**Background**

Our workshop builds digitising equipment for a group of research libraries. Their bound volumes are still scanned by hand, one opening at a time. We need an automatic book scanner that turns the leaves itself and reads both pages, while one operator watches, changes books and checks images. It stands in reading rooms, so the parts that face visitors should look like furniture. We plan 30 a year.

**Goals**

- At least 900 openings an hour, on the widest page too.
- 300 dpi, and text legible to within 5 mm of the fold.
- Pages up to A4 height (297 mm) and 280 mm wide; books up to 130 mm thick and 15 kg.
- No book opened wider than 110 degrees.
- At most 120 N on a binding, even for a moment.
- A warning when two leaves turn together.
- A side table for the next books, which bears 200 N.
- Build cost of at most 28,000 euros each.

**Constraints**

- The operator reaches the book freely from the front. Contact with a hand stays within ISO/TS 15066: 280 N for a moment, 140 N held.
- The front edge bears 500 N from a leaning operator.
- With table and screen taken off, it rolls through a door 900 mm wide and 2,100 mm high. Complete, it weighs at most 320 kg.
- One 230 V socket, 1,400 W at most.
- Rooms at 15 to 35 °C.
- It carries the libraries' 24-inch monitors, which have a VESA 100 mount with M4 threads.

# The design

**Reading a book that may not lie flat**

The 110 degree limit rules out a flat bed, which needs 180. The book must lie in a V. One way is a glass V with a camera for each page and a separate arm to turn leaves. That means two cameras, two focus settings and at least one more driven axis, which the cost aim doesn't favour.

I choose a wedge that dips into the fold. A 60 degree quartz prism forms its edge, moving air draws a leaf against each side, and both pages are read while the wedge rises. An air jet then throws the right leaf across. One stroke reads and turns, so one driven axis is enough.

One camera looks down through the prism and reads two lines, 3 mm to each side of the edge. Its 5,120 pixels over 325 mm give 400 dpi. The prism is 336 mm long, so its ends stay outside the picture.

**Four seconds for each opening**

900 openings an hour allow 4.0 s. For the longest stroke I take 170 mm/s down to 900 mm above the floor, 100 mm/s below that, 20 mm/s for the last 5 mm, and 300 mm/s up. Over all the 359 mm that the lift can work above the lowest fold, this would take 3.98 s and leave nothing for ramps, so the controller ends each stroke at most 300 mm above the fold. That makes 1.30 + 0.74 + 0.25 + 1.00 s, and 0.15 s for landing and lamps: 3.44 s. About half a second remains for ramps and for the leaves to fall.

**A lift that meters its own travel**

An air cylinder alone would be cheap, but its speed wanders and the image lines with it. A ball screw with 20 mm lead turns 1.1 degrees for each 0.0635 mm line, and the motor's encoder triggers the camera.

The head weighs about 14.5 kg, or 142 N. A counterweight would double the moving mass. Instead, a 32 mm cylinder on a closed 5 litre reservoir at 1.4 bar lifts with 804 mm² × 0.14 MPa = 113 N. The full stroke moves only a third of a litre, so the force stays between 113 and about 130 N.

The 400 W servo drives the screw through a 20 to 30 tooth belt. At 90 % efficiency each newton metre gives 2π × 1.5 × 0.9 / 0.02 = 424 N, so its rated 1.27 N m gives 539 N. Work needs only the 29 N left over, plus acceleration, so the drive's safe torque limit holds thrust to 140 N. The motor is larger than the work needs.

**Landing softly on paper or a hand**

A closed front with an interlocked door would slow every book change. I keep it open and limit the force.

The head only lies on the ball nut's flange, held there by two springs of 21 N each. When it meets something, the nut runs on alone. After 1 mm a sensor ends the stroke; after 3 mm a safety switch bars the way down, and the drive backs the head up.

The blow is residual weight plus spring force plus v√(km). For 75 N/mm and 14.5 kg that is 29 + 42 + 21 = 92 N at 20 mm/s, 175 N at 100 mm/s and 248 N at 170 mm/s. The first stroke into any book runs at touch speed to find its fold.

**A cradle that follows the fold**

As leaves pass from one side to the other, the fold wanders. A driven cradle would need a sensor and a second axis. Mine floats 75 mm each way on ball bushes and two 20 mm shafts, and the wedge centres it. Half of a 15 kg book and a 17 kg cradle bends a shaft by FL³/48EI = 157 × 380³ / (48 × 206,000 × 7,854) = 0.11 mm.

Everything else is set by hand. The boards tilt 30 to 50 degrees from upright on screw spindles, and their feet open from about 20 to 150 mm for the spine. They turn on pins right behind their lower edges, so the book's weight keeps them on the spindles. Walnut stops at the rear put each book in the camera's field.

**Frame, sheet and wood for thirty a year**

Thirty a year pay for no moulds. Eighteen pieces of 50 × 50 × 3 steel tube are sawn, drilled in jigs and welded. Covers and brackets are laser-cut and bent, so they get flat blanks and plain flanges. Most aluminium parts of lift and head are milled or laser-cut, with pocket corners that a normal cutter leaves.

A welded frame isn't accurate enough for the optics, and machining it whole would be dear. Shims take up its errors instead. The lift's base and top tie have 12 mm holes round M6 screws, so the whole lift shifts 3 mm each way until the prism lies along the fold. On the column, rail and screw bearings share one seat, milled in one clamping.

The right wall, top, deck and front rail are walnut or veneered plywood, for the reading room. The 9 mm deck is cut away for the cradle, so a 25 × 10 steel bar is let in under its front strip. On legs 468 mm apart it bears 500 N alone: 500 × 468 / 4 over a section modulus of 417 mm³ gives 140 MPa, against 235 yield.

**Air, power and cables**

A side-channel blower runs on, and a valve vents the head on its way down. A small compressor feeds the jets, the balance and a cleaning gun. Hose and head cables share one energy chain behind the rear wall. The stop button and the balance's pressure switch remove drive power, and the motor's brake falls in.

The quartz grows less than its aluminium head: 336 × 22.5 × 10⁻⁶ × 20 = 0.15 mm in 20 K. Its end tenons lie on soft pads, with 0.5 mm of play at each end.

**Building and reaching it**

The welded frame comes first, then the services in the base, lift, cradle and deck. The head is built and focused on the bench and hung on the lift. The remaining walls and covers then close it, and side table and monitor stand come last. The dust filter and both air regulators are reached through the locked front door.

**Check against the brief**

*Speed:* to be tested; 3.44 s of the 4.0 before ramps. The motion of the model below doesn't have the controller's shorter stroke: it rises the full 359 mm and so takes longer.

*Resolution and fold:* 400 dpi and 3 mm by geometry; sharpness through the prism is to be tested.

*Book size:* met for page height and spine, to be tested for the thickest books. The field is 325 mm long, the stroke 300 mm out of the lift's 359, and the spine gap 150 mm. Opened at its first leaf, a 130 mm book on a board at 38 degrees lifts the fold by 130 × sin 38° = 80 mm. That leaves 279 mm of stroke, 1 mm short for the widest page, so such a book needs its boards no flatter than 36 degrees, which leaves 283. With gap and float both at their ends, the right wall leaves the board beside it only 38 degrees.

*15 kg book:* met at the shafts, with 0.11 mm of sag and 157 N on two ball bushes rated at 882 N each; boards and spindles are to be load-tested.

*Opening angle:* met, 100 degrees at most.

*Force on the binding:* 92 N calculated, or 109 if the balance has sunk to the 1.2 bar at which its switch acts; to be tested. Both sums take a hand's 75 N/mm. A binding's stiffness must be measured, and above about 180 N/mm the touch speed must come down.

*Hands:* to be tested; 248 N calculated at full speed. Below 900 mm the blow is 175 N, and a held hand bears at most 29 + 2 × 37 = 103 N until the springs reach their stop, 17 mm after the switch has barred the way. Higher up, at 250 mm/s, a hand held fast would take about 330 N, and I can't rely on the V being wider than a hand there, because the thickest book lifts its fold to that height. So the drive is held to 170 mm/s on the way down, which gives 71 + 177 = 248 N. With the balance at 1.2 bar it is 265, and 120 held. Before any scanner goes to a library, the blow and its pressure under the prism's edge must be measured, and the risk assessment must prove it safe.

*Double leaves:* a receiver judges the lamp light that comes through the leaf; to be tested on thin and thick paper.

*Side table:* met. 200 N at its outer edge, 219 mm beyond the middle of the bearer on the braces, puts 103 MPa in the two ribs, or 205 in one if it stands at a corner, against 235 yield.

*Front edge:* met over the steel bar, 140 MPa. The bar ends short of the keypad's cut-out. Behind that, 70 mm of deck is a strip only 11 × 9 mm: 500 N on its middle gives 59 MPa, too much for plywood, so it needs a steel strip beneath and then a test.

*Door:* met, 788 mm pushed sideways and 1,900 mm high, once the monitor's stand is unscrewed too.

*Mass:* 279 kg estimated, to be weighed. Shared by three castors, the usual rule, that is 93 kg each, or 122 with the heaviest book, a full table and a leaning operator; on two diagonal ones it would be 140, or 183 so loaded, and each is rated for 150. An uneven floor therefore needs packing under a castor.

*Power:* about 1,310 W by the ratings, to be measured.

*Temperature:* met for the prism's fit; the electronics are to be tested warm.

*Monitor:* met, VESA 100 with M4.

*Cost:* not costed, so the 28,000 euros aren't shown; parts and hours must be priced before release. One driven axis, one camera, hand settings, bought guides and shims in place of a machined frame serve it.

Another weak spot remains. The suction slots lie 44 mm up the slope, so about the last 40 mm of each leaf is read after it has left them. Limp paper may flutter there. This is to be tried on the thinnest leaves; if print blurs, the prism needs a shorter face, with the slots nearer its edge.

design.py (build123d, millimetres) builds the pieces and their assembly, and ends with product, the parts list, where each made piece names the folder of its shop programs. Its other words: bodies: what moves as one, the first standing still; joins: how the copies of a body hold; joints: a tree, each at 0 in the pose drawn; after: joints that move first; holds_by: the pair that keeps a setting, or hand, or load; loose: taken away before the rest moves; stops: copies that meet at the end of a range; couples: gears, screws, belts and cables; followers: pushed along until they touch; springs: their two ends; cables: drawn only; order: each copy with the way it comes from, and how far; show: about six seconds of the product at work; comes_out: pulls right out; carries: the load of its use; yearly: how many are made in a year; spec: the ratings, loads, sizes and flows of such a product; drives: what moves each axis; tools: tool points with their payload; unit: two parts of one bought reducer or screw. Part 1 of 6:

FILE: design.py
"""Automatic book scanner: a wedge head with a prism rises out of a book that lies in a floating V cradle."""
import math
from functools import cache

from build123d import *


UP, DOWN, RIGHT, LEFT, BACK, FRONT = (0, 0, 1), (0, 0, -1), (1, 0, 0), (-1, 0, 0), (0, 1, 0), (0, -1, 0)
BOTH = (1, -1)
CUT = Mode.SUBTRACT
LOW = (Align.CENTER, Align.CENTER, Align.MIN)


def sin(degrees):
    return math.sin(math.radians(degrees))


def cos(degrees):
    return math.cos(math.radians(degrees))


def tan(degrees):
    return math.tan(math.radians(degrees))


def on(x, y, z, out=UP, along=None):
    """A place whose z points out; on an upright face its y points up."""
    return Location(Plane((x, y, z), x_dir=along or {RIGHT: BACK, LEFT: FRONT, BACK: LEFT}.get(out, RIGHT), z_dir=out))


def square(pitch_x, pitch_y=None):
    return [(x * pitch_x / 2, y * (pitch_y or pitch_x) / 2) for x in BOTH for y in BOTH]


def row(count, pitch):
    return [(k - (count - 1) / 2) * pitch for k in range(count)]


# ---------------------------------------------------------------- sizes

# Cabinet
HALF, HEIGHT = 390, 1900
TUBE, TUBE_WALL, TUBE_R = 50, 3, 4
INNER, POST = HALF - TUBE, HALF - TUBE / 2
CASTOR_H, FLOOR_T = 128, 5
FLOOR_Z = CASTOR_H + FLOOR_T
CASTOR_AT, CASTOR_HOLES, CASTOR_T = (285, 300), (80, 60), 3
WAIST_Z = 774  # top of the steel base
PANEL_T = 25  # wooden wall and top
ROOF_Z = HEIGHT - PANEL_T
BEAM_Z = HEIGHT - TUBE  # wooden beam over the front
WALL_X = HALF - PANEL_T
LOW_RAIL, MID_RAIL, TOP_RAIL, TABLE_RAIL = FLOOR_Z + TUBE / 2, WAIST_Z - TUBE / 2, ROOF_Z - TUBE / 2, 600
CROSS_Y = 87  # front of the cross rails, behind the chamber's rear wall
CROSS = CROSS_Y + TUBE / 2
SKIN, STOUT = 1.5, 2  # covers, and sheets that carry something
COVER_HALF = HALF - 6
BED_T, BED_FRONT = 3, -294  # tray under the cradle
BED_Z = WAIST_Z - TUBE
SLOT_LEFT, SLOT_RIGHT = -75, 117  # gap in the rear wall
FRONT_Y = -299  # recessed front panel
SILL_Z = FLOOR_Z + TUBE
SHIM_T = 2
DOOR_LEFT, DOOR_RIGHT, DOOR_LOW, DOOR_HIGH, DOOR_GAP = -337, -84, 197, 710, 2
HINGE_X, HINGE_OFF, HINGE_Z, HINGE_T = DOOR_LEFT - 1, 5, (240, 686), 4
CATCH_Z, MAGNET_D, STRIKE_T = 450, 12, 4
LOCK_AT, LOCK_D, LOCK_FLAT, LOCK_L, LOCK_CAM = (DOOR_RIGHT - 25, 402), 19, 16, 16, 35  # keyed cam lock
FASCIA_Z = 1370  # below the head's lid even at the bottom of the stroke, so the two never close on an arm
FASCIA_SCREWS = FASCIA_Z + 40, (FASCIA_Z + BEAM_Z) / 2, BEAM_Z - 40
BUTTON_Z, STOP_X, POWER_X, BUTTON_HOLE = 648, 160, 215, 22.3
INLET_AT, FANS_AT, EXHAUST_AT, EXHAUST_D = (250, 260), ((-200, 560), (-70, 560)), (60, 560), 25
DRIVER_HOLE = 12  # lets a driver through the table rail to the wooden wall's screws

# Deck
DECK_Z, DECK_T = 830, 9
APRON_T, APRON_LIP, APRON_R = 12, 6, 4
DECK_BACK = CROSS_Y - 2
OPENING_HALF, OPENING_FRONT = 205, -314  # takes a book 355 high that lies against the book stops
NOTCH_X, NOTCH_W = 290, 44  # lets the spindles through
NOSE_HALF, NOSE_Y = 24, -320  # notch in front of the head's tip
KNOB_Y, KNOB_X, KEEPER_X = -363, (-71, -182), (-111, -142)
KNOB_SLOT = (310, 24)
BATTEN_W, BATTEN_X, DECK_SCREW_Y = 18, (354, -375), (-225, -30)
DECK_POST, DECK_POST_AT = 30, (230, 66)
BEARER_LEGS, BEARER_LEG = ((-354, -322), (114, -356)), 16  # on the left and the front waist rail, outside the cradle's sweep
BEARER_W, BEARER_T, BEARER_LET, BEARER_PLAY, BEARER_Y = 25, 10, 5, 0.2, -335.5
BEARER_Z = DECK_Z - DECK_T + BEARER_LET - BEARER_T
KEYPAD_AT, KEYPAD_SIZE, KEYPAD_T, BEZEL_T = (210, -350), (180, 62), 3, 1
START_KEY, STEP_KEYS, PAUSE_KEY, DIAL_AT = (-64, 0), ((-26, 15), (-26, -15)), (14, 0), (57, 4)

# Side shelves with their guide wires
SHELF_Z, SHELF_T, SHELF_REACH, SHELF_FRONT, SHELF_BACK, SHELF_BAND, SHELF_HIGH = 1136, 3, 155, -300, 82, 72, 84
SHELF_WINDOW, SHELF_SCREWS, BLANKS_AT = (24, 62), [(y, z) for y in (-274, 72) for z in (18, 70)], ((40, 912), (40, 1240))
LUG_Y, WIRE_KNOB, BOSS_D, BOSS_L, BOSS_AT, WIRE_STUD = 46, (163, 20), 12, 11, 6, 10
WIRE_D, WIRE_L, WIRE_LEAN, WIRE_BELOW = 2, 360, 27, (178, 56)

# Cradle
CRADLE_Y, FLOAT, GAP = -123, 75, 65
SHAFT_D, SHAFT_L, SHAFT_Z, SHAFT_Y, SHAFT_BLOCK_X, SHAFT_FOOT = 20, 400, 755, 80, 190, 14  # all within the deck's opening
SHAFT_BASE, SHAFT_BLOCK, SHAFT_SCREWS = BED_Z + SHIM_T - SHAFT_Z, (68, 20), row(2, 52)  # the blocks stand on shims
BUSH_X, BUSH_L, BUSH_H, BUSH_HOLES = 50, 50, 21, 40
CARRIAGE_Z, CARRIAGE_T, CARRIAGE_HALF = SHAFT_Z + BUSH_H, 10, 200
GUIDE_Z = CARRIAGE_Z + CARRIAGE_T
GUIDE_Y, GUIDE_X, GUIDE_L, GUIDE_H, RUNNER_X = 139, 120, 160, 16, 95  # miniature rails 15
PLATE_Z, PLATE_T, PLATE_IN, PLATE_OUT, PLATE_FRONT, PLATE_BACK = GUIDE_Z + GUIDE_H, 8, 34, 200, -324, 44
EAR_ROOM, ARM_OUT = (54, 138), 194  # notches for the boards' ears, and where the left plate passes the front post
PLATE_TOP = PLATE_Z + PLATE_T
TONGUE_T, TONGUE_W, CLAMP_T, STUD_SLOT = 3, 20, 4, 8.6
CLAMP_Z = PLATE_TOP + TONGUE_T
SPINE_W, SPINE_H, SPINE_PAD = 18, 28, 5
SPINE_TOP = GUIDE_Z + SPINE_H + SPINE_PAD
BOOK_STOP_AT, BOOK_STOP_L, BOOK_STOP_T, BOOK_STOP_RISE, BOOK_STOP_LAP = 60, 90, 5, 3, 12
TILT, TILT_MIN, TILT_MAX = (36, 31), 30, 50  # right and left board, from upright
BOARD_L, BOARD_W, BOARD_T, SEAM = 325, 332, 18, 168
BOARD_FOOT = 8  # bevel under the lower board
REBATE_FROM, FRAME_T, FRAME_TO, FRAME_HALF = 110, 8, 292, 150
STRIP_Y, STRIP_W, STRIP_T, STRIP_END = 148, 10, 1, 6
CLOTH_L, LINE_PITCH, LINE_HALF, LINE_W, LINE_DEEP = 72, 12, 130, 1, 0.5
BACKING_T, BACKING_FROM, EAR_Y, EAR_R, EAR_L, EAR_H, EAR_RAMP, BUSH_FLANGE = 3, 12, 150, 7.5, 30, 16, 25, 6.5
PIVOT, PIVOT_ON_BOARD, PIVOT_D, PIVOT_PIN_L, PIVOT_BLOCK = (28, 807.5), (0, -BOARD_T - BACKING_T), 6, 24, (12, 48)  # right behind the board's lower edge
PIVOT_PLAY = 0.5  # at each end
PIVOT_FACE = EAR_Y - BACKING_T - BUSH_FLANGE - PIVOT_PLAY
HOLDER_LOW, HOLDER_HIGH = 70, 285  # as far as the magnets find their strips
HOLDER_AT, HOLDER_W, HOLDER_L, HOLDER_T, HOLDER_EDGE, HOLDER_MAGNETS = 230, 58, 314, 12, 4, (11, 27)
STRUT_AT, STRUT_LEAN, STRUT_W, STRUT_T, STRUT_SEAT = (155, 895), 28, 30, 22, 9
SPINDLE_D, SPINDLE_PITCH, SPINDLE_FREE, SPINDLE_NUT_D = 10, 3, 78, 14
SPINDLE_NUT_L, DRAG_AT = 15, -10
DRAG_D, DRAG_L, DRAG_PITCH, DRAG_KEY, DRAG_SOCKET, DRAG_TIP, DRAG_OUT, DRAG_IN = 4, 10, 0.7, 2, 2.5, 2, 1, 0.9  # set screw with nylon tip
BOOK_H, BOOK_T, GUTTER = 305, (7, 11), (1, SPINE_TOP + 6)

# Lift
TIP_Z, TIP_LOW, TIP_HIGH = 1152, 814, 1225  # on the lower buffer the prism's edge just dents the spine pad
TIP_LIMITS, TIP_TURN = (816, 1195), 1180  # where the limit sensors switch, and the highest end of a working stroke
DOWN_SPEED, CREEP_SPEED, TOUCH_SPEED, SCAN_SPEED = 170, 100, 20, 300  # mm/s
CREEP_Z, TOUCH_WAY = 900, 5  # the tip creeps below this height, where a hand could be caught, and goes the last of its way at the touch speed
LIFT_BASE_T = 6
SETTING_HOLE, SETTING_WASHER = 12, (22, 6.6, 2)  # lift base and column tie shift 3 each way under ISO 7094 washers, and so are set to the cradle
LIFT_Z = WAIST_Z + LIFT_BASE_T
SCREW_Y, SCREW_Z, SCREW_L, SCREW_D, LEAD, JOURNAL = 200, 876, 720, 20, 20, 15
BEARING_D, BEARING_W, FOOT_BEARING_H, TOP_BEARING_H, BLOCK_FRONT = 32, 9, 26, 18, 30  # 7002 below and 6002 above
NIP, COVER_T, LEDGE_Z, FOOT_LEG = 0.2, 5, 822, 22  # the foot bearings stand proud of their block by the nip
FOOT_Z, FOOT_TOP = SCREW_Z - FOOT_BEARING_H, SCREW_Z - NIP
SPACER_D, SPACER_L = 20, 11
TOP_FLOOR, TOP_FLOAT = 2.5, 1.5  # floor of the top block's bore, and the room under the bearing
TOP_BEARING_Z = SCREW_Z + SCREW_L - TOP_FLOAT - TOP_FLOOR
SCREEN_W, SCREEN_T, SCREEN_SLIT = 36, 3, 4
COLUMN_W, COLUMN_D, COLUMN_Y, COLUMN_SKIM, TIE_T = 30, 60, 268, 3, 8  # its milled face lies at COLUMN_Y
COLUMN_BACK = COLUMN_Y - COLUMN_SKIM + COLUMN_D
COLUMN_MID = COLUMN_BACK - COLUMN_D / 2
SEAT_END = TOP_BEARING_Z + TOP_BEARING_H + 10
TIE_Z, TIE_SCREWS = ROOF_Z - TUBE - TIE_T, (15, -15)
COLUMN_TOP = TIE_Z - SHIM_T
RAIL_Z, RAIL_L, RAIL_W, RAIL_H, BLOCK_AT = 1245, 690, 20, 30, (140, 300)  # profile rail 20; heights on the slide count from the tip
SADDLE_T, SADDLE_HALF, BUFFER_H = 10, 46, 25
SADDLE_Y = COLUMN_Y - RAIL_H - SADDLE_T
SADDLE_LOW, SADDLE_HIGH = FOOT_TOP + BUFFER_H - TIP_LOW, TOP_BEARING_Z - BUFFER_H - TIP_HIGH
NUT_AT, NUT_D, NUT_PCD, NUT_FLANGE, NUT_PLAY, NUT_BRACKET_H = 206, 39, 50, 10, 0.2, 43
NUT_HOLES = square(NUT_PCD * cos(30), NUT_PCD * sin(30))
# The head lies on the ball nut's flange, and two springs hold it there with 40 N; if it meets something, the nut runs on alone
LANDING, HANGER_D, HANGER_L = 20, 6, 60
SPRING_D, SPRING_WIRE, SPRING_COILS, SPRING_FREE, SPRING_L = 9.5, 1, 20, 75, HANGER_L - NUT_FLANGE
FEELER_X, FEELER_D, FEELER_PITCH, FEELER_L, FEELER_GAP = 25.5, 8, 1, 50, 0.5  # two sensors watch the flange
CHEEK_T, CHEEK_LOW, CHEEK_HIGH, OUTRIGGER_T = 10, 130, 590, 10
CHEEK_X = SADDLE_HALF - CHEEK_T / 2
CYLINDER_AT, CYLINDER_Z, CYLINDER_L, CYLINDER_W, CYLINDER_HOLES = (-86, 222), 850, 519, 47, 32.5  # ISO 15552, 32 x 425
ROD_L, PISTON_AT = 500, 90
ROD_BUSH_D, ROD_BUSH_BORE, ROD_HOLE, ROD_FLANGE, ROD_PLAY = 14, 10.2, 18, (28, 2), 0.4  # the rod's end floats 2 each way
ROD_BUSH_L = ROD_FLANGE[1] + (OUTRIGGER_T + ROD_PLAY) / 2
BELT_PITCH, BELT_TEETH, BELT_W, MOTOR_TEETH, SCREW_TEETH, BELT_C = 5, 90, 15, 20, 30, 162.305  # HTD 5M, catalogue centres
PULLEY_Z, PULLEY_HUB, PULLEY_H = LIFT_Z + 5, 8, 28  # the belt, 3.7 thick, slips in under the screw's pulley
MOTOR_KEY, SCREW_KEY, KEY_AT = (5, 16, 3, 2.3), (4, 20, 2.5, 1.8), (9, 14)  # DIN 6885: width, length, depth in shaft and in hub; their middles above the pulleys' foot
MOTOR_PCD, MOTOR_PILOT, MOTOR_FLANGE, MOTOR_SHAFT, SCREW_END = 70, 50, 12, 14, 12  # 60 mm servo flange
HOSE_CLAMP_AT, HOSE_GUIDE_Z, HOSE_D = 317, 1330, 26
CHAIN_X, CHAIN_Y, CHAIN_R, CHAIN_W, CHAIN_H, CHAIN_END_L, CHAIN_WALL, CHAIN_HOLES = 82, 235, 100, 54, 38, 50, 4, square(30, 30)  # energy chain

GROMMETS = {"Bed grommet": (20, 15, BED_T)}  # hole, bore, sheet
BED_HOLE, PANEL_HOLE, GLAND_D, GLAND_L, CUFF_L = (315, -262), (250, 550), 32, 20, 14  # plugs pass the glands' holes
GUARD_H, GUARD_HALF, GUARD_POSTS = 35, 36, (55, 110)
GUARD_END, SHIELD_FOOT = BELT_C + 38, 19

# Head; heights count from its tip, depths from its front
HEAD_FRONT, HEAD_D, HEAD_HALF, HEAD_H = -305, 362, 55, 580
BOX_HALF, BOX_Z, SHOULDER = 75, 390, 102
FACE_T, END_T, SIDE_T = 3, 12, 2.5
WEDGE, APEX, PRISM_FACE, PRISM_L = 30, 4, 40, 336  # the glass reaches 2.5 past the book stops
PRISM_H = PRISM_FACE * cos(WEDGE)
BAY_FRONT, BAY_BACK = FACE_T + END_T, HEAD_D - END_T
BAY_L, BAY_Y = BAY_BACK - BAY_FRONT, (BAY_FRONT + BAY_BACK) / 2
SIDE_LOW = 96
NOSE_Z, NOSE_R, CAP_T = 15, 6, 6
PRISM_HOLDER_T, PRISM_HOLDER_Z, PRISM_SCREW, PRISM_SINK = 8, APEX + PRISM_H, (12, 32), 5.2
TENON_W, TENON_L, TENON_R, PRISM_PLAY = 16, 4.5, 1.5, 0.5  # ground on both ends of the prism
PRISM_PAD, PAD_SIZE, PAD_SQUEEZE, PAD_AT = 1, (12, 4), 0.2, 27.5
NAME_Z, NAME_SIZE, NAME_T, SIGHT_Z = 116, (72, 18), 2.5, 55
SIGHT_SLOT, SIGHT_RISE, SIGHT_PIN, SIGHT_PINS, SIGHT_STRIP_T = (19, 6), 4, (6, 10), row(2, 21), 1
GUIDE_SHEET_T, SHEET_FROM, SHEET_TO, SHEET_EAR, EAR_SCREW, EAR_RUN_IN = 2, 40.5, 109, 49.5, 55, (44, 48)  # along the slope
SLOT_AT, SLOT_SIZE, SLOT_PITCH, CHANNELS, CHANNEL_W, CHANNEL_DEEP = 44, (16, 2.5), 22, row(3, 100), 88, 3  # just above the prism
LIP_FROM, LIP_T, DUCT_FROM, DUCT_TO, DUCT_T, DUCT_WALL, PORT_D = 41, 5, 66, 106, 20, 9, 16
PORT_AT = (DUCT_FROM + DUCT_TO) / 2, DUCT_T / 2 - 0.5
PRISM_SEAL, PRISM_SEAL_X, SIDE_SEAL = (3, 1.5), 18, (5, 6)
LED_BAR, LED_DEEP, LED_PLUG, LED_PLUG_Y, PCB_T = (332, 14), 13, 158, 3.3, 1.6
LED_PITCH, LED_Y = 7.9, -3.5  # the row lies along the bar's outer edge, far from the camera's ray
LED_SCREWS = [(x, LED_PLUG_Y) for x in row(3, 135)]
BRIDGE_Z, BRIDGE_W, BRIDGE_T, CAMERA_HOLES, LENS_D, LENS_MOUNT = 470, 100, 8, 56, 50, 42
FIELD_L, FIELD_OVER = 325, 2  # 5120 pixels at 400 dpi; the field begins just behind the book stops
CAMERA_OFF = CRADLE_Y + BOARD_W / 2 + FIELD_OVER - FIELD_L / 2 - HEAD_FRONT - BAY_Y  # from the prism's middle
DISTRIBUTOR_Z, HEAD_GLAND_Z = 430, 508
MANIFOLD_T, MANIFOLD_TOP, SPIGOT_X, SPIGOT_D, SPIGOT_L, BRACKET_T = 32, 106, 60, 20, 26, 4
DEFLECTOR_T, DEFLECTOR_AT = 1.5, (57, 71)
THROTTLE_HOLES = [(x * 8, 0) for x in BOTH]
NOZZLES, JET_VALVE_AT, SHEET_SENSOR_AT, LASER_AT = ((33, 36), (58, 22)), (76, 58), (0, 4), (0, -19)
RECEIVER_AT, RECEIVER_EYE = (52, 58), on(0, 1, 17, (-0.55, -0.5, 0.67), (0.67, 0, 0.55))  # it looks at the back of the right leaf, which the lamps shine through

# Services in the base
COMPUTER_AT, BLOWER_AT, COMPRESSOR_AT, SUCTION_VALVE_AT, MOUNT_H = (-210, -55), (60, 30), (50, -200), (110, 265), 20
RESERVOIR_AT, RESERVOIR_FEET, RESERVOIR_D, RESERVOIR_H, RESERVOIR_PORT = (-230, 240), [(x * 92, 0) for x in BOTH], 160, 295, 32
RESERVOIR_ARM = 70  # the reservoir stands on this arm of the lift base, beside its cylinder
COMPUTER_BACK, COMPUTER_SOCKET = 200, (24, 14, 3)  # 190 stay free behind it for the plugs
COMPUTER_PORTS = {"mains": (-45, 305), "earth": (-15, 305), "USB": (55, 230), "video": (-30, 120), "camera": (-30, 80), "encoder": (20, 80)}
SERVICE_Y, SERVICE_X, SERVICE_LOW, FILTER_AT, REGULATORS_AT = -60, (2 - INNER, -34), 552, (-266, 632), ((-79, 630), (-155, 630))  # behind the door, over the computer
FILTER_SPIGOT_X, PORT_THREAD = 24, (10, 1, 8)  # M10 x 1 ports of the reservoir, and their studs' length
BLOWER_INLET, BLOWER_OUTLET = (on(x * 50, 120, 36, BACK) for x in BOTH)  # the ends of their spigots
FILTER_INLET, FILTER_OUTLET = (on(x * FILTER_SPIGOT_X, 0, -27, DOWN) for x in BOTH)
VALVE_INLET, VALVE_OUTLET, EXHAUST_INLET = on(0, 0, 115), on(0, -57, 56, FRONT), on(0, 0, -35, DOWN)
COMPUTER_FEET = [(x * 97, y * 150) for x in BOTH for y in BOTH]
BLOWER_FEET = [(x * 100, y) for x in BOTH for y in (-30, 90)]
COMPRESSOR_FEET = [(x * 90, y * 62) for x in BOTH for y in BOTH]
FILTER_FEET, SUCTION_VALVE_FEET, REGULATOR_FEET = square(104), [(x * 45, x * 22) for x in BOTH], [(x * 28, 30) for x in BOTH]
GEAR_PLATE, DIN_AT, DIN_L = (590, 480), (-55, 150), 320
DIN_HOLES = [(x, 0) for x in row(2, DIN_L - 16)]
DIN_UNITS = {"Circuit breaker": (-165, 36, 85, 70), "Contactor": (-120, 45, 70, 85), "Safety relay": (-82, 23, 100, 110), "Power supply": (-30, 63, 125, 113),
             "Fuse terminals": (17, 25, 75, 60), "Terminal row": (62, 62, 55, 45)}  # x, width, height, depth
DRIVE_AT, CONTROLLER_AT, CONTROLLER_SIZE, CONTROLLER_HOLES, STANDOFF_H = (-150, -50), (190, 140), (160, 100), [(x, y * 45) for x in row(3, 75) for y in BOTH], 10
CONTROLLER_SOCKETS = {"supply": (-61, -41), "jet valve": (-44, -41), "suction valve": (-30, -41), "blower": (-14, -41), "drive": (18, -41), "power button": (56, -41), "head": (-40, 41), "keypad": (24, 41)}
VALVE_AT, EARTH_AT = (20, -130), (-240, 60)
EARTH_M, EARTH_L, EARTH_FLANGE, EARTH_H = 5, 12, 6.5, 1  # weld stud ISO 13918 PT

# Side table, air gun and monitor stand
TABLE_Z, TABLE_FRONT, TABLE_BACK, TABLE_END, TABLE_EDGE = 750, -300, 125, 1020, 18
BRACE, BRACE_SLOPE, BRACE_RUN, FOOT_BAR = 20, 19, 394, (30, 5)
RIB_T, RIB_H, RIB_L, RIB_IN = 5, 16, 600, 4
SIDE_X = HALF + SKIN
GUN_AT, GUN_D, GUN_L, OUTLET_AT = (408, -360, 750), 20, 85, (-322, 645)
KINK_GUARD_L, KINK_DROOP, KINK_KNEE = 62, 25, 26
ARM_Z, ARM_SIZE, ARM_FOOT, POLE_AT, POLE, POLE_TOP, STAND_TURN = 830, (50, 30), (48, 130, 6), (-504, -533), 30, 1270, 30
TRAY_Z, TRAY_T, TRAY_U, TRAY_V, BEARER_V = 885, 2.5, (-450, 192), (-222, -22), -120
MONITOR_SIZE, MONITOR_Z, VESA, VESA_T = (556, 362, 55), 1210, 100, 3

# ---------------------------------------------------------------- places

HEAD = Pos(0, HEAD_FRONT, TIP_Z)
SLIDE = Pos(0, 0, TIP_Z)
SLOPES = [HEAD * Pos(0, BAY_Y, APEX) * Rot(0, 0, turn) * on(0, 0, 0, (cos(WEDGE), 0, -sin(WEDGE)), (sin(WEDGE), 0, cos(WEDGE))) for turn in (0, 180)]
BRACKET = HEAD * on(0, HEAD_D + MANIFOLD_T, 0, FRONT)
HALVES = [Pos(0, CRADLE_Y, 0) * Rot(0, 0, turn) for turn in (0, 180)]
BOARDS = [half * on(PIVOT[0], 0, PIVOT[1], (-cos(a), 0, sin(a)), (sin(a), 0, cos(a))) * Pos(-PIVOT_ON_BOARD[0], 0, -PIVOT_ON_BOARD[1]) for half, a in zip(HALVES, TILT)]
STRUTS = [half * on(STRUT_AT[0], 0, STRUT_AT[1], (-cos(STRUT_LEAN), 0, sin(STRUT_LEAN)), BACK) for half in HALVES]
KEYPAD = Pos(*KEYPAD_AT, DECK_Z)
KEYS = KEYPAD * Pos(0, 0, KEYPAD_T)
GEAR = on(INNER - STOUT, 25, 380, LEFT)
SERVICE = on(0, SERVICE_Y, 0, FRONT)
NUT = SLIDE * Pos(0, SCREW_Y, NUT_AT)
ROD = SLIDE * Pos(*CYLINDER_AT, CHEEK_HIGH - ROD_FLANGE[1])
STAND = Pos(*POLE_AT, 0) * Rot(0, 0, STAND_TURN)
SHELF_SIDES = ((WALL_X, -1), (-HALF, 1))  # the wall's face, and the way that the shelf reaches
EARTHED = {"Gear plate": GEAR * Pos(*EARTH_AT), "Bed": on(40, -150, BED_Z - BED_T, DOWN), "Rear base panel": on(170, HALF, 420, FRONT), "Left base panel": on(-HALF, 290, 650, RIGHT),
           "Right base panel": on(HALF, 250, 700, LEFT), "Front panel": on(40, FRONT_Y + STOUT, 660, BACK), "Door": on(-300, FRONT_Y + STOUT, 540, BACK)}  # each has a stud of its own
STRUT_FOOT = STRUT_AT[0] - (STRUT_AT[1] - PLATE_TOP) * tan(STRUT_LEAN)


def spindle_reach(tilt):
    """How far the middle of a spindle's ball end stands out from the middle of its strut."""
    backing = -PIVOT_ON_BOARD[1] - BOARD_T - BACKING_T
    strut = -(STRUT_AT[0] - PIVOT[0]) * cos(tilt) + (STRUT_AT[1] - PIVOT[1]) * sin(tilt)
    return (backing - SPINDLE_D / 2 - strut) / cos(tilt - STRUT_LEAN)


def wedge(z):
    """Half the width of the wedge at a height above the tip."""
    return (z - APEX) * tan(WEDGE)


def on_slope(s, deep):
    """The x and z of the point that lies s up the right slope, and so deep under it."""
    return s * sin(WEDGE) - deep * cos(WEDGE), APEX + s * cos(WEDGE) + deep * sin(WEDGE)


def belt_point(s, h):
    """The point s along the belt from the top of the motor's pulley, h outside the pitch line."""
    r1, r2 = (n * BELT_PITCH / (2 * math.pi) for n in (MOTOR_TEETH, SCREW_TEETH))
    a = math.asin((r1 - r2) / BELT_C)
    run, wrap = BELT_C * math.cos(a), r2 * (math.pi - 2 * a)
    if s < run:
        return (r1 + h) * math.sin(a) + s * math.cos(a), (r1 + h) * math.cos(a) - s * math.sin(a)
    if s < run + wrap:
        t = math.pi / 2 - a - (s - run) / r2
        return BELT_C + (r2 + h) * math.cos(t), (r2 + h) * math.sin(t)
    s -= run + wrap
    if s < run:
        return BELT_C + (r2 + h) * math.sin(a) - s * math.cos(a), -(r2 + h) * math.cos(a) - s * math.sin(a)
    t = a - math.pi / 2 - (s - run) / r1
    return (r1 + h) * math.cos(t), (r1 + h) * math.sin(t)


def in_mesh(tooth, centre):
    """The place of a pulley whose first groove holds that tooth of the belt."""
    x, y = belt_point((tooth + 0.5) * BELT_PITCH, 0)
    return Pos(BELT_C - centre, SCREW_Y, PULLEY_Z) * Rot(0, 0, 180 + math.degrees(math.atan2(y, x - centre)))


AT = {
    # welded frame
    "Floor plate": [Pos(0, 0, CASTOR_H)],
    "Left front post": [on(-POST, -POST, FLOOR_Z)],
    "Right front post": [on(POST, -POST, FLOOR_Z)],
    "Left rear post": [on(-POST, POST, FLOOR_Z)],
    "Right rear post": [on(POST, POST, FLOOR_Z)],
    "Front foot rail": [on(-INNER, -POST, LOW_RAIL, RIGHT)],
    "Right foot rail": [on(POST, -INNER, LOW_RAIL, BACK)],
    "Plain foot rail": [on(-POST, -INNER, LOW_RAIL, BACK), on(-INNER, POST, LOW_RAIL, RIGHT)],
    "Front waist rail": [on(-INNER, -POST, MID_RAIL, RIGHT)],
    "Rear waist rail": [on(-INNER, POST, MID_RAIL, RIGHT)],
    "Left waist rail": [on(-POST, -INNER, MID_RAIL, BACK)],
    "Right waist rail": [on(POST, -INNER, MID_RAIL, BACK)],
    "Lower cross rail": [on(-INNER, CROSS, MID_RAIL, RIGHT)],
    "Table rail": [on(POST, -INNER, TABLE_RAIL, BACK)],
    "Left top rail": [on(-POST, -INNER, TOP_RAIL, BACK)],
    "Rear top rail": [on(-INNER, POST, TOP_RAIL, RIGHT)],
    "Upper cross rail": [on(-INNER, CROSS, TOP_RAIL, RIGHT)],
    "Short top rail": [on(INNER - TUBE / 2, CROSS_Y + TUBE, TOP_RAIL, BACK)],
    "Bed": [Pos(0, 0, BED_Z - BED_T)],
    "Door jamb": [on(-POST, FRONT_Y + STOUT, SILL_Z, FRONT)],
    "Service panel": [SERVICE * Pos(0, 0, -STOUT)],
    "Castor": [Pos(x * CASTOR_AT[0], y * CASTOR_AT[1], CASTOR_H) * Rot(0, 0, 90 + 90 * x) for x in BOTH for y in BOTH],
    # covers
    "Front panel": [on(0, FRONT_Y + STOUT, SILL_Z, FRONT)],
    "Panel shim": [Pos(x, -POST, BED_Z - SHIM_T) for x in row(3, 280)],
    "Door": [on(DOOR_LEFT, FRONT_Y + STOUT, DOOR_LOW, FRONT)],
    "Hinge leaf": [on(HINGE_X, FRONT_Y, z, FRONT) for z in HINGE_Z],
    "Door strike": [on(DOOR_RIGHT, FRONT_Y + STOUT + STRIKE_T, CATCH_Z, FRONT)],
    "Door magnet": [on(DOOR_RIGHT - 12, FRONT_Y + STOUT + STRIKE_T, CATCH_Z, FRONT)],
    "Cam lock barrel": [on(LOCK_AT[0], FRONT_Y, LOCK_AT[1], FRONT)],
    "Cam lock nut": [on(LOCK_AT[0], FRONT_Y + STOUT, LOCK_AT[1], BACK)],
    "Left base panel": [on(-HALF, 0, FLOOR_Z, LEFT)],
    "Right base panel": [on(HALF, 0, FLOOR_Z, RIGHT)],
    "Rear base panel": [on(0, HALF, FLOOR_Z, BACK)],
    "Left wall": [on(-HALF, 0, MID_RAIL, LEFT)],
    "Rear hood panel": [on(0, HALF, MID_RAIL, BACK)],
    "Sound foam": [on(0, HALF, 870, FRONT)],
    "Left chamber wall": [on(0, CROSS_Y, WAIST_Z, FRONT)],
    "Right chamber wall": [on(0, CROSS_Y, WAIST_Z, FRONT)],
    "Fascia": [on(0, -HALF + 2 + SKIN, FASCIA_Z, FRONT)],
    "Stop button": [on(STOP_X, FRONT_Y, BUTTON_Z, FRONT)],
    "Power button": [on(POWER_X, FRONT_Y, BUTTON_Z, FRONT)],
    "Button nut": [on(x, FRONT_Y + STOUT, BUTTON_Z, BACK) for x in (STOP_X, POWER_X)],
    "Mains inlet": [on(INLET_AT[0], HALF + SKIN, INLET_AT[1], BACK)],
    "Fan": [on(x, HALF, z, FRONT) for x, z in FANS_AT],
    "Exhaust spigot": [on(EXHAUST_AT[0], HALF + SKIN, EXHAUST_AT[1], BACK)],
    "Exhaust nut": [on(EXHAUST_AT[0], HALF, EXHAUST_AT[1], FRONT)],
    # woodwork
    "Wooden wall": [on(WALL_X, 0, WAIST_Z, RIGHT)],
    "Wooden post": [on(POST, -POST, WAIST_Z)],
    "Wooden top": [Pos(0, 0, ROOF_Z)],
    "Wooden beam": [on(0, -POST, HEIGHT, DOWN)],
    "Deck": [Pos(0, 0, DECK_Z - DECK_T)],
    "Apron": [on(0, -HALF + APRON_T, WAIST_Z, FRONT)],
    "Batten": [on(x, -INNER + 2, (WAIST_Z + DECK_Z - DECK_T) / 2, BACK) for x in BATTEN_X],
    "Deck post": [Pos(x * DECK_POST_AT[0], DECK_POST_AT[1], BED_Z) for x in BOTH],
    "Deck bearer": [Pos(0, 0, BEARER_Z)],
    "Bearer leg": [Pos(*leg, WAIST_Z) for leg in BEARER_LEGS],
    # keypad
    "Keypad plate": [KEYPAD],
    "Start bezel": [KEYS * Pos(*START_KEY)],
    "Step bezel": [KEYS * Pos(*key) * Rot(0, 0, turn) for key, turn in zip(STEP_KEYS, (0, 180))],
    "Pause bezel": [KEYS * Pos(*PAUSE_KEY)],
    "Lit key": [KEYS * Pos(*key, BEZEL_T) for key in (START_KEY, *STEP_KEYS)],
    "Lit key nut": [KEYPAD * on(*key, 0, DOWN) for key in (START_KEY, *STEP_KEYS)],
    "Pause key": [KEYS * Pos(*PAUSE_KEY, BEZEL_T)],
    "Pause key nut": [KEYPAD * on(*PAUSE_KEY, 0, DOWN)],
    "Potentiometer": [KEYPAD * Pos(*DIAL_AT)],
    "Potentiometer nut": [KEYS * Pos(*DIAL_AT)],
    "Dial": [KEYS * Pos(*DIAL_AT, 1)],
    # shelves
    "Right shelf": [Pos(WALL_X, 0, SHELF_Z)],
    "Left shelf": [Pos(-HALF, 0, SHELF_Z)],
    "Wire boss": [on(x + way * WIRE_KNOB[0], LUG_Y + BOSS_AT, SHELF_Z + WIRE_KNOB[1], FRONT) * Rot(0, 0, way * WIRE_LEAN) for x, way in SHELF_SIDES],
    # cradle
    "Shaft block": [on(x * SHAFT_BLOCK_X - 10, CRADLE_Y + y * SHAFT_Y, SHAFT_Z, RIGHT) for x in BOTH for y in BOTH],
    "Shaft shim": [Pos(x * SHAFT_BLOCK_X, CRADLE_Y + y * SHAFT_Y, BED_Z) * Rot(0, 0, 90 * x) for x in BOTH for y in BOTH],
    "Cradle shaft": [on(-SHAFT_L / 2, CRADLE_Y + y * SHAFT_Y, SHAFT_Z, RIGHT) for y in BOTH],
    "Stop sleeve": [on(x * (BUSH_X + BUSH_L / 2 + FLOAT), CRADLE_Y - SHAFT_Y, SHAFT_Z, (x, 0, 0)) for x in BOTH],
    "Ball bush": [on(x * BUSH_X, CRADLE_Y + y * SHAFT_Y, CARRIAGE_Z, DOWN) for x in BOTH for y in BOTH],
    "Carriage plate": [Pos(0, CRADLE_Y, CARRIAGE_Z)],
    "Gap rail": [half * Pos(GUIDE_X, y * GUIDE_Y, GUIDE_Z) for half in HALVES for y in BOTH],
    "Gap runner": [half * Pos(RUNNER_X, y * GUIDE_Y, GUIDE_Z) for half in HALVES for y in BOTH],
    "Anvil": [Pos(sum(KNOB_X) / 2, KNOB_Y, GUIDE_Z)],
    "Clamp bar": [Pos(sum(KNOB_X) / 2, KNOB_Y, CLAMP_Z)],
    "Gap knob": [Pos(x, KNOB_Y, CLAMP_Z + CLAMP_T) for x in KNOB_X],
    "Keeper screw": [Pos(x, KNOB_Y, PLATE_Z) for x in KEEPER_X],
    "Spine bar": [on(0, CRADLE_Y - BOARD_W / 2, GUIDE_Z + SPINE_H / 2, BACK)],
    "Spine pad": [Pos(0, CRADLE_Y, GUIDE_Z + SPINE_H)],
    "Right half plate": [Pos(0, 0, PLATE_Z)],
    "Left half plate": [Pos(0, 0, PLATE_Z)],
    "Tongue": [Pos(0, KNOB_Y, PLATE_TOP)],
    "Warning tape": [Pos(x * (PLATE_OUT - 8), CRADLE_Y, PLATE_TOP) for x in BOTH],
    "Pivot block": [half * on(PIVOT[0], y * PIVOT_FACE, PIVOT[1], (0, -y, 0)) for half in HALVES for y in BOTH],
    "Pivot bush": [half * on(PIVOT[0], y * (EAR_Y - BACKING_T), PIVOT[1], (0, y, 0)) for half in HALVES for y in BOTH],
    "Strut": [half * on(STRUT_AT[0], STRUT_T / 2, STRUT_AT[1], FRONT) for half in HALVES],
    "Spindle nut": [strut * Pos(0, 0, STRUT_SEAT) for strut in STRUTS],
    "Spindle": [strut * Pos(0, 0, spindle_reach(a)) for strut, a in zip(STRUTS, TILT)],
    "Spindle knob": [strut * on(0, 0, spindle_reach(a) - SPINDLE_FREE, DOWN) for strut, a in zip(STRUTS, TILT)],
    "Drag screw": [strut * on(0, -SPINDLE_D / 2, DRAG_AT, FRONT) for strut in STRUTS],
    "Lower board": BOARDS,
    "Upper board": [board * Pos(SEAM, 0, 0) for board in BOARDS],
    "Backing plate": [board * on(0, 0, -BOARD_T, DOWN) for board in BOARDS],
    "Backing frame": [board * Pos(REBATE_FROM, 0, -BOARD_T) for board in BOARDS],
    "Spine cloth": [board * Pos(0, 0, -STRIP_T) for board in BOARDS],
    "Book stop": [board * Pos(BOOK_STOP_AT, y * BOARD_W / 2, 0) * Rot(0, 0, 90 - 90 * y) for board, y in zip(BOARDS, BOTH)],
    "Short strip": [board * Pos((CLOTH_L + SEAM) / 2, y * STRIP_Y, -STRIP_T) for board in BOARDS for y in BOTH],
    "Long strip": [board * Pos((SEAM + BOARD_L) / 2, y * STRIP_Y, -STRIP_T) for board in BOARDS for y in BOTH],
    "Cover holder": [board * Pos(HOLDER_AT, 0, 0) for board in BOARDS],
    "Holder magnet": [board * Pos(HOLDER_AT + s, y * STRIP_Y, 0) for board in BOARDS for s in HOLDER_MAGNETS for y in BOTH],
    "Book": [Pos(0, CRADLE_Y, 0)],
    # lift
    "Lift base": [Pos(0, SCREW_Y, WAIST_Z)],
    "Base washer": [on(x, y, LIFT_Z) for x in (-100, 180) for y in (CROSS + 10, POST)],
    "Column": [Pos(0, COLUMN_MID, LIFT_Z)],
    "Column shim": [Pos(0, COLUMN_MID, COLUMN_TOP)],
    "Column tie": [Pos(0, (CROSS + POST) / 2, TIE_Z)],
    "Tie washer": [on(x * 15, y, TIE_Z, DOWN) for x in BOTH for y in (CROSS, POST)],
    "Lift rail": [on(0, COLUMN_Y, RAIL_Z, FRONT, UP)],
    "Lift runner": [SLIDE * on(0, COLUMN_Y, z, FRONT, UP) for z in BLOCK_AT],
    "Saddle": [SLIDE * on(0, SADDLE_Y + SADDLE_T, 0, FRONT)],
    "Nut bracket": [NUT],
    "Ball nut": [NUT],
    "Spring hanger": [NUT * on(x, y, 0, DOWN) for x, y in NUT_HOLES if x * y > 0],
    "Landing spring": [NUT * Pos(x, y, -HANGER_L) for x, y in NUT_HOLES if x * y > 0],
    "Landing stop": [NUT * on(x, y, 0, DOWN) for x, y in NUT_HOLES if x * y < 0],
    "Touch sensor": [NUT * Pos(-FEELER_X, 0, FEELER_GAP)],
    "Overrun switch": [NUT * Pos(FEELER_X, 0, FEELER_GAP)],
    "Sensor nut": [NUT * Pos(x * FEELER_X, 0, NUT_BRACKET_H) for x in BOTH],
    "Ball screw": [in_mesh(40, BELT_C) * Pos(0, 0, SCREW_Z - PULLEY_Z)],
    "Foot bearing block": [Pos(0, SCREW_Y, FOOT_Z)],
    "Bearing cover": [Pos(0, SCREW_Y, SCREW_Z)],
    "Top bearing block": [Pos(0, SCREW_Y, TOP_BEARING_Z)],
    "Bearing outer ring": [Pos(0, SCREW_Y, SCREW_Z - k * BEARING_W) for k in (2, 1)],
    "Top outer ring": [Pos(0, SCREW_Y, SCREW_Z + SCREW_L)],
    "Screw screen": [on(0, SCREW_Y - BLOCK_FRONT, FOOT_Z, FRONT)],
    "Bearing spacer": [Pos(0, SCREW_Y, SCREW_Z - 2 * BEARING_W - SPACER_L)],
    "Lock nut": [on(0, SCREW_Y, SCREW_Z - 2 * BEARING_W - SPACER_L, DOWN)],
    "Circlip": [Pos(0, SCREW_Y, SCREW_Z + SCREW_L + BEARING_W)],
    "End buffer": [on(0, SADDLE_Y + SADDLE_T, FOOT_TOP), on(0, SADDLE_Y + SADDLE_T, TOP_BEARING_Z, DOWN)],
    "Servo motor": [Pos(BELT_C, SCREW_Y, WAIST_Z)],
    "Servo rotor": [in_mesh(85, 0) * Pos(0, 0, WAIST_Z - PULLEY_Z)],
    "Motor pulley": [in_mesh(85, 0)],
    "Screw pulley": [in_mesh(40, BELT_C)],
    "Motor key": [in_mesh(85, 0) * on(0, MOTOR_SHAFT / 2 - MOTOR_KEY[2], KEY_AT[0], BACK, UP)],
    "Screw key": [in_mesh(40, BELT_C) * on(0, SCREW_END / 2 - SCREW_KEY[2], KEY_AT[1], BACK, UP)],
    "Timing belt": [Pos(BELT_C, SCREW_Y, PULLEY_Z + (PULLEY_HUB + PULLEY_H) / 2) * Rot(0, 0, 180)],
    "Cylinder foot": [Pos(*CYLINDER_AT, LIFT_Z)],
    "Balance cylinder": [Pos(*CYLINDER_AT, CYLINDER_Z)],
    "Piston rod": [ROD],
    "Rod bush": [ROD, ROD * on(0, 0, 2 * ROD_BUSH_L, DOWN)],
    "Rod nut": [ROD * Pos(0, 0, 2 * ROD_BUSH_L)],
    "Limit sensor": [on(CYLINDER_AT[0] + 22, CYLINDER_AT[1], tip + PISTON_AT, RIGHT) for tip in TIP_LIMITS],
    "Outrigger": [SLIDE * Pos(*CYLINDER_AT, CHEEK_HIGH)],
    "Cheek": [SLIDE * on(x * CHEEK_X - CHEEK_T / 2, HEAD_FRONT + HEAD_D, CHEEK_LOW, RIGHT) for x in BOTH],
    "Hose clamp": [SLIDE * on(SADDLE_HALF, CHAIN_Y - CHAIN_R + CHAIN_H / 2, HOSE_CLAMP_AT, BACK)],
    "Hose guide": [on(COLUMN_W / 2, CHAIN_Y + CHAIN_R - CHAIN_H / 2, HOSE_GUIDE_Z, FRONT)],
    "Chain end": [SLIDE * on(CHAIN_X, CHAIN_Y - CHAIN_R + CHAIN_H / 2, HOSE_CLAMP_AT, FRONT), on(CHAIN_X, CHAIN_Y + CHAIN_R - CHAIN_H / 2, HOSE_GUIDE_Z, BACK)],
    "Bed grommet": [Pos(*BED_HOLE, BED_Z - BED_T)],
    "Cable gland": [on(-HALF, 0, FLOOR_Z, LEFT) * Pos(*PANEL_HOLE, SKIN), HEAD * on(0, HEAD_D, HEAD_GLAND_Z, BACK)],
    "Gland nut": [on(-HALF, 0, FLOOR_Z, LEFT) * on(*PANEL_HOLE, 0, DOWN), HEAD * on(0, BAY_BACK, HEAD_GLAND_Z, FRONT)],
    "Guard post": [Pos(x, SCREW_Y, LIFT_Z) for x in GUARD_POSTS],
    "Belt guard": [Pos(0, SCREW_Y, LIFT_Z + GUARD_H)],
    "Belt shield": [Pos(0, SCREW_Y, LIFT_Z)],
    # head
    "Head distributor": [HEAD * on(0, HEAD_D, DISTRIBUTOR_Z, BACK)],
    "Face plate": [HEAD * on(0, FACE_T, 0, FRONT)],
    "Sight strip": [HEAD * on(0, FACE_T, SIGHT_Z + SIGHT_RISE, FRONT)],
    "Tip cap": [HEAD * on(0, CAP_T, 0, FRONT)],
    "Name plate": [HEAD * on(0, 0, NAME_Z, FRONT)],
    "Front frame": [HEAD * on(0, BAY_FRONT, 0, FRONT)],
    "Rear frame": [HEAD * on(0, HEAD_D, 0, FRONT)],
    "Head side": [HEAD * Pos(0, (FACE_T + HEAD_D) / 2, 0) * Rot(0, 0, turn) for turn in (0, 180)],
    "Head lid": [HEAD * Pos(0, (FACE_T + HEAD_D) / 2, HEAD_H - SIDE_T)],
    "Prism holder": [HEAD * on(0, BAY_Y + way[1] * (PRISM_L / 2 + PRISM_PLAY), 0, way) for way in (FRONT, BACK)],
    "Prism": [HEAD * Pos(0, BAY_Y, APEX)],
    "Prism pad": [slope * on(PAD_AT, y * ((PRISM_L + PAD_SIZE[1]) / 2 + PRISM_PLAY), PRISM_PAD - PAD_SQUEEZE - (PRISM_FACE * sin(WEDGE) - TENON_W / 2) * cos(WEDGE), DOWN) for slope in SLOPES for y in BOTH],
    "Prism seal": [HEAD * Pos(x * PRISM_SEAL_X, BAY_Y, PRISM_HOLDER_Z) for x in BOTH],
    "Side seal": [slope * on(DUCT_TO, 0, -GUIDE_SHEET_T - SIDE_SEAL[0] / 2, RIGHT, UP) for slope in SLOPES],
    "Suction duct": [slope * Pos(0, 0, -GUIDE_SHEET_T) for slope in SLOPES],
    "Guide sheet": [slope * Pos(0, 0, -GUIDE_SHEET_T) for slope in SLOPES],
    "LED bar": [slope * on(DUCT_FROM, 0, -GUIDE_SHEET_T - LED_DEEP, LEFT, BACK) for slope in SLOPES],
    "Camera bridge": [HEAD * Pos(0, BAY_Y, BRIDGE_Z)],
    "Line camera": [HEAD * Pos(0, BAY_Y + CAMERA_OFF, BRIDGE_Z + BRIDGE_T)],
    "Manifold": [BRACKET],
    "Leaf deflector": [HEAD * on(DEFLECTOR_AT[0], HEAD_D, DEFLECTOR_AT[1], FRONT)],
    "Hose spigot": [HEAD * Pos(SPIGOT_X, HEAD_D + 18, MANIFOLD_TOP)],
    "Nozzle bracket": [BRACKET * Pos(0, 0, -BRACKET_T)],
    "Nozzle socket": [BRACKET * Pos(*nozzle) for nozzle in NOZZLES],
    "Nozzle nut": [BRACKET * on(*nozzle, -BRACKET_T, DOWN) for nozzle in NOZZLES],
    "Jet throttle": [BRACKET * Pos(*JET_VALVE_AT)],
    "Sheet sensor": [BRACKET * Pos(*SHEET_SENSOR_AT)],
    "Sheet receiver": [BRACKET * Pos(*RECEIVER_AT)],
    "Line laser": [BRACKET * Pos(*LASER_AT)],
    # services
    "Computer": [Pos(*COMPUTER_AT, FLOOR_Z)],
    "Blower": [Pos(*BLOWER_AT, FLOOR_Z + MOUNT_H)],
    "Compressor": [Pos(*COMPRESSOR_AT, FLOOR_Z + MOUNT_H)],
    "Dust filter": [SERVICE * Pos(*FILTER_AT)],
    "Suction valve": [Pos(*SUCTION_VALVE_AT, FLOOR_Z)],
    "Rubber mount": [Pos(at[0] + x, at[1] + y, FLOOR_Z) for at, feet in ((BLOWER_AT, BLOWER_FEET), (COMPRESSOR_AT, COMPRESSOR_FEET)) for x, y in feet],

    "Gear plate": [GEAR * Pos(0, 0, -STOUT)],
    "Top hat rail": [GEAR * Pos(*DIN_AT)],
    **{name: [GEAR * Pos(unit[0], DIN_AT[1])] for name, unit in DIN_UNITS.items()},
    "Servo drive": [GEAR * Pos(*DRIVE_AT)],
    "Controller board": [GEAR * Pos(*CONTROLLER_AT, STANDOFF_H)],
    "Standoff": [GEAR * Pos(*CONTROLLER_AT) * Pos(*hole) for hole in CONTROLLER_HOLES],
    "Earth stud": list(EARTHED.values()),
    **{name: [stud * Pos(0, 0, EARTH_H + z) for stud in EARTHED.values()] for name, z in (("Earth lug", 0), ("Earth lock washer", 1), ("Earth nut", 2))},
    "Jet valve": [GEAR * Pos(*VALVE_AT)],
    "Regulator": [SERVICE * Pos(*at) for at in REGULATORS_AT],
    "Air reservoir": [Pos(*RESERVOIR_AT, LIFT_Z)],
    "Check valve": [Pos(*RESERVOIR_AT, LIFT_Z) * Pos(0, -RESERVOIR_PORT, RESERVOIR_H)],
    "Pressure switch": [Pos(*RESERVOIR_AT, LIFT_Z) * Pos(0, RESERVOIR_PORT, RESERVOIR_H)],
    # side table, air gun, monitor stand
    "Table top": [Pos(SIDE_X, 0, TABLE_Z - STOUT)],
    "Table bearer": [on(SIDE_X + FOOT_BAR[1] + BRACE_RUN + BRACE / 2, TABLE_FRONT + RIB_IN + RIB_T, TABLE_Z - STOUT - BRACE / 2, BACK)],
    "Table rib": [on((SIDE_X + TABLE_END - RIB_L) / 2, y, TABLE_Z - STOUT - RIB_H / 2, RIGHT) for y in (TABLE_FRONT + RIB_IN + RIB_T / 2, TABLE_BACK - RIB_IN - RIB_T / 2)],
    "Table brace": [on(SIDE_X + FOOT_BAR[1], y, TABLE_RAIL, (cos(BRACE_SLOPE), 0, sin(BRACE_SLOPE)), (-sin(BRACE_SLOPE), 0, cos(BRACE_SLOPE))) for y in (TABLE_FRONT + BRACE, TABLE_BACK - BRACE)],
    "Table foot bar": [on(SIDE_X, (TABLE_FRONT + TABLE_BACK) / 2, TABLE_RAIL, RIGHT)],
    "Gun holder": [Pos(SIDE_X, GUN_AT[1], GUN_AT[2] - STOUT)],
    "Air gun": [Pos(*GUN_AT)],
    "Coiled hose": [Pos(GUN_AT[0], GUN_AT[1], GUN_AT[2] - GUN_L)],
    "Kink guard": [on(GUN_AT[0], GUN_AT[1], GUN_AT[2] - GUN_L, DOWN), on(SIDE_X + KINK_KNEE, *OUTLET_AT, (cos(KINK_DROOP), 0, -sin(KINK_DROOP)), BACK) * Pos(0, 0, 3)],
    "Air outlet": [on(SIDE_X, *OUTLET_AT, RIGHT)],
    "Outlet nut": [on(HALF, *OUTLET_AT, LEFT)],
    "Arm foot": [on(-HALF - STOUT, -POST, ARM_Z, LEFT)],
    "Inner arm": [on(-HALF - STOUT - ARM_FOOT[2], -POST, ARM_Z, LEFT)],
    "Outer arm": [on(POLE_AT[0], -POST + ARM_SIZE[0] / 2, ARM_Z, FRONT)],
    "Monitor pole": [STAND * Pos(0, 0, ARM_Z + ARM_SIZE[1] / 2)],
    "Tray stub": [STAND * on(0, -POLE / 2, TRAY_Z - TRAY_T - POLE / 2, FRONT)],
    "Tray bearer": [STAND * on(TRAY_U[0] + 40, BEARER_V, TRAY_Z - TRAY_T - POLE / 2, RIGHT)],
    "Keyboard tray": [STAND * Pos(0, 0, TRAY_Z - TRAY_T)],
    "Monitor plate": [STAND * on(0, -POLE / 2, MONITOR_Z, FRONT)],
    "Monitor": [STAND * on(0, -POLE / 2 - VESA_T, MONITOR_Z, FRONT)],
    "Keyboard": [STAND * Pos(-138, -108, TRAY_Z)],
    "Mouse": [STAND * Pos(140, -110, TRAY_Z)],
}
AT["Mount nut"] = [mount * Pos(0, 0, MOUNT_H + 4) for mount in AT["Rubber mount"]]
SPIGOTS = {"head": ("Hose spigot", Pos(0, 0, SPIGOT_L)), "filter in": ("Dust filter", FILTER_INLET), "filter out": ("Dust filter", FILTER_OUTLET), "valve in": ("Suction valve", VALVE_INLET),
           "valve out": ("Suction valve", VALVE_OUTLET), "blower in": ("Blower", BLOWER_INLET), "blower out": ("Blower", BLOWER_OUTLET), "exhaust": ("Exhaust spigot", EXHAUST_INLET)}
AT["Hose cuff"] = [AT[name][0] * end * Pos(0, 0, -CUFF_L) for name, end in SPIGOTS.values()]
AT["Limit lamp"] = [sensor * Pos(0, y, 1) for sensor in AT["Limit sensor"] for y in (20, 29)]
AT["Guide wire"] = [boss * on(0, -below, 0, BACK) for boss, below in zip(AT["Wire boss"], WIRE_BELOW)]
AT["Wire knob"] = [boss * Pos(0, 0, WIRE_D / 2 + WIRE_STUD) for boss in AT["Wire boss"]]
# Parts of one bought unit share their place.
for part, unit in {"Castor wheel": "Castor", "Hinge wing": "Hinge leaf", "Stop button head": "Stop button", "On key": "Power button", "Off key": "Power button", "Lit key ring": "Lit key", "Potentiometer shaft": "Potentiometer", "Drag tip": "Drag screw",
                   "Bearing inner ring": "Bearing outer ring", "Camera lens": "Line camera", "Lens glass": "Line camera", "Nozzle tip": "Nozzle socket", "Throttle screw": "Jet throttle",
                   "Laser sign": "Line laser", "Monitor screen": "Monitor", "Top inner ring": "Top outer ring", "Pause key ring": "Pause key", "Sheet sensor lamp": "Sheet sensor", "Receiver lens": "Sheet receiver",
                   "Cam lock plug": "Cam lock barrel", "Cam lock cam": "Cam lock barrel"}.items():
    AT[part] = AT[unit]


def within(name, *spots):
    """Places given in a piece's own coordinates, on each of its copies."""
    return [place * spot for place in AT[name] for spot in spots]


SUNK = {"Gap runner screw": 1.5}  # so that it fills 3.5 of the runner's 4 of thread
# Screws on the lift, the head and the castors, and all set screws, go in with thread locker.
# Each screw's place is the middle of the face under its head; the holes of every piece follow from these.
FASTENERS = {
    "Castor screw": ("ISO4762 M8x20", within("Castor", *[on(x, y, -CASTOR_T, DOWN) for x, y in square(*CASTOR_HOLES)])),
    "Front panel screw": ("ISO7380 M5x12", [on(x, -POST, SILL_Z + STOUT) for x in row(3, 280)]),
    "Panel top screw": ("ISO7380 M5x16", within("Panel shim", on(0, 0, -STOUT, DOWN))),
    "Hinge screw": ("ISO7380 M4x6", within("Hinge leaf", *[on(x, y, -STOUT, DOWN) for x, y in square(26, 24)])),
    "Left base screw": ("ISO7380 M5x12", [on(-SIDE_X, y * POST, z, LEFT) for y in BOTH for z in (170, 430, 700)]),
    "Right base screw": ("ISO7380 M5x12", [on(SIDE_X, y * POST, z, RIGHT) for y in BOTH for z in (170, 430, 700)]),
    "Rear base screw": ("ISO7380 M5x12", [on(x * POST, SIDE_X, z, BACK) for x in BOTH for z in (170, 430, 700)]),
    "Left wall screw": ("ISO7380 M5x12", [on(-HALF - STOUT, y * POST, z, LEFT) for y in BOTH for z in (950, 1400, 1850)]),
    "Rear hood screw": ("ISO7380 M5x12", [on(x * POST, SIDE_X, z, BACK) for x in BOTH for z in (800, 1400, 1850)]),
    "Chamber wall screw": ("ISO7380 M5x12", [on(x, CROSS_Y - SKIN, z, FRONT) for x in (-310, -110, 150, 310) for z in (MID_RAIL, TOP_RAIL)]),
    "Fascia screw": ("ISO7380 M5x12", [on(-INNER + SKIN, -POST, z, RIGHT) for z in FASCIA_SCREWS]),
    "Fascia wood screw": ("TAPPING 4.2x19", [on(INNER - SKIN, -POST, z, LEFT) for z in FASCIA_SCREWS]),
    "Inlet screw": ("ISO7380 M3x10", within("Mains inlet", *[Pos(x * 20, 0, 3) for x in BOTH])),
    "Fan screw": ("ISO7380 M4x10", within("Fan", *[on(x, y, -SKIN, DOWN) for x, y in square(105)])),
    "Wall foot screw": ("WOOD 5x80", [on(HALF - PANEL_T / 2, y, BED_Z, DOWN) for y in (-312, 170, 290)]),
    "Top screw": ("ISO10642 M6x40", [on(x, y, HEIGHT) for x, y in ((-POST, -280), (-POST, 280), (INNER - TUBE / 2, 240), (0, CROSS))]),
    "Deck screw": ("ISO10642 M5x70", [on(x, y, DECK_Z) for x in BATTEN_X for y in DECK_SCREW_Y]),
    "Deck post screw": ("TAPPING 4.8x32", within("Deck post", on(0, 0, -BED_T, DOWN))),
    "Bearer screw": ("WOOD 4x30", [on(*leg, BEARER_Z + BEARER_T) for leg in BEARER_LEGS]),
    "Keypad screw": ("WOOD 3x12", [KEYS * Pos(x, y) for x, y in square(166, 42)]),
    "Dial set screw": ("ISO4026 M3x8", within("Dial", on(0, -10.5, 10, FRONT))),
    "Left shelf screw": ("ISO7380 M5x8", [on(-HALF + SHELF_T, y, SHELF_Z + z, RIGHT) for y, z in SHELF_SCREWS]),
    "Blanking screw": ("ISO7380 M5x6", [on(-HALF, y, z, RIGHT) for y, z in BLANKS_AT]),  # in the left wall's spare fixings
    "Right shelf screw": ("TAPPING 4.8x19", [on(WALL_X - SHELF_T, y, SHELF_Z + z, LEFT) for y, z in SHELF_SCREWS]),
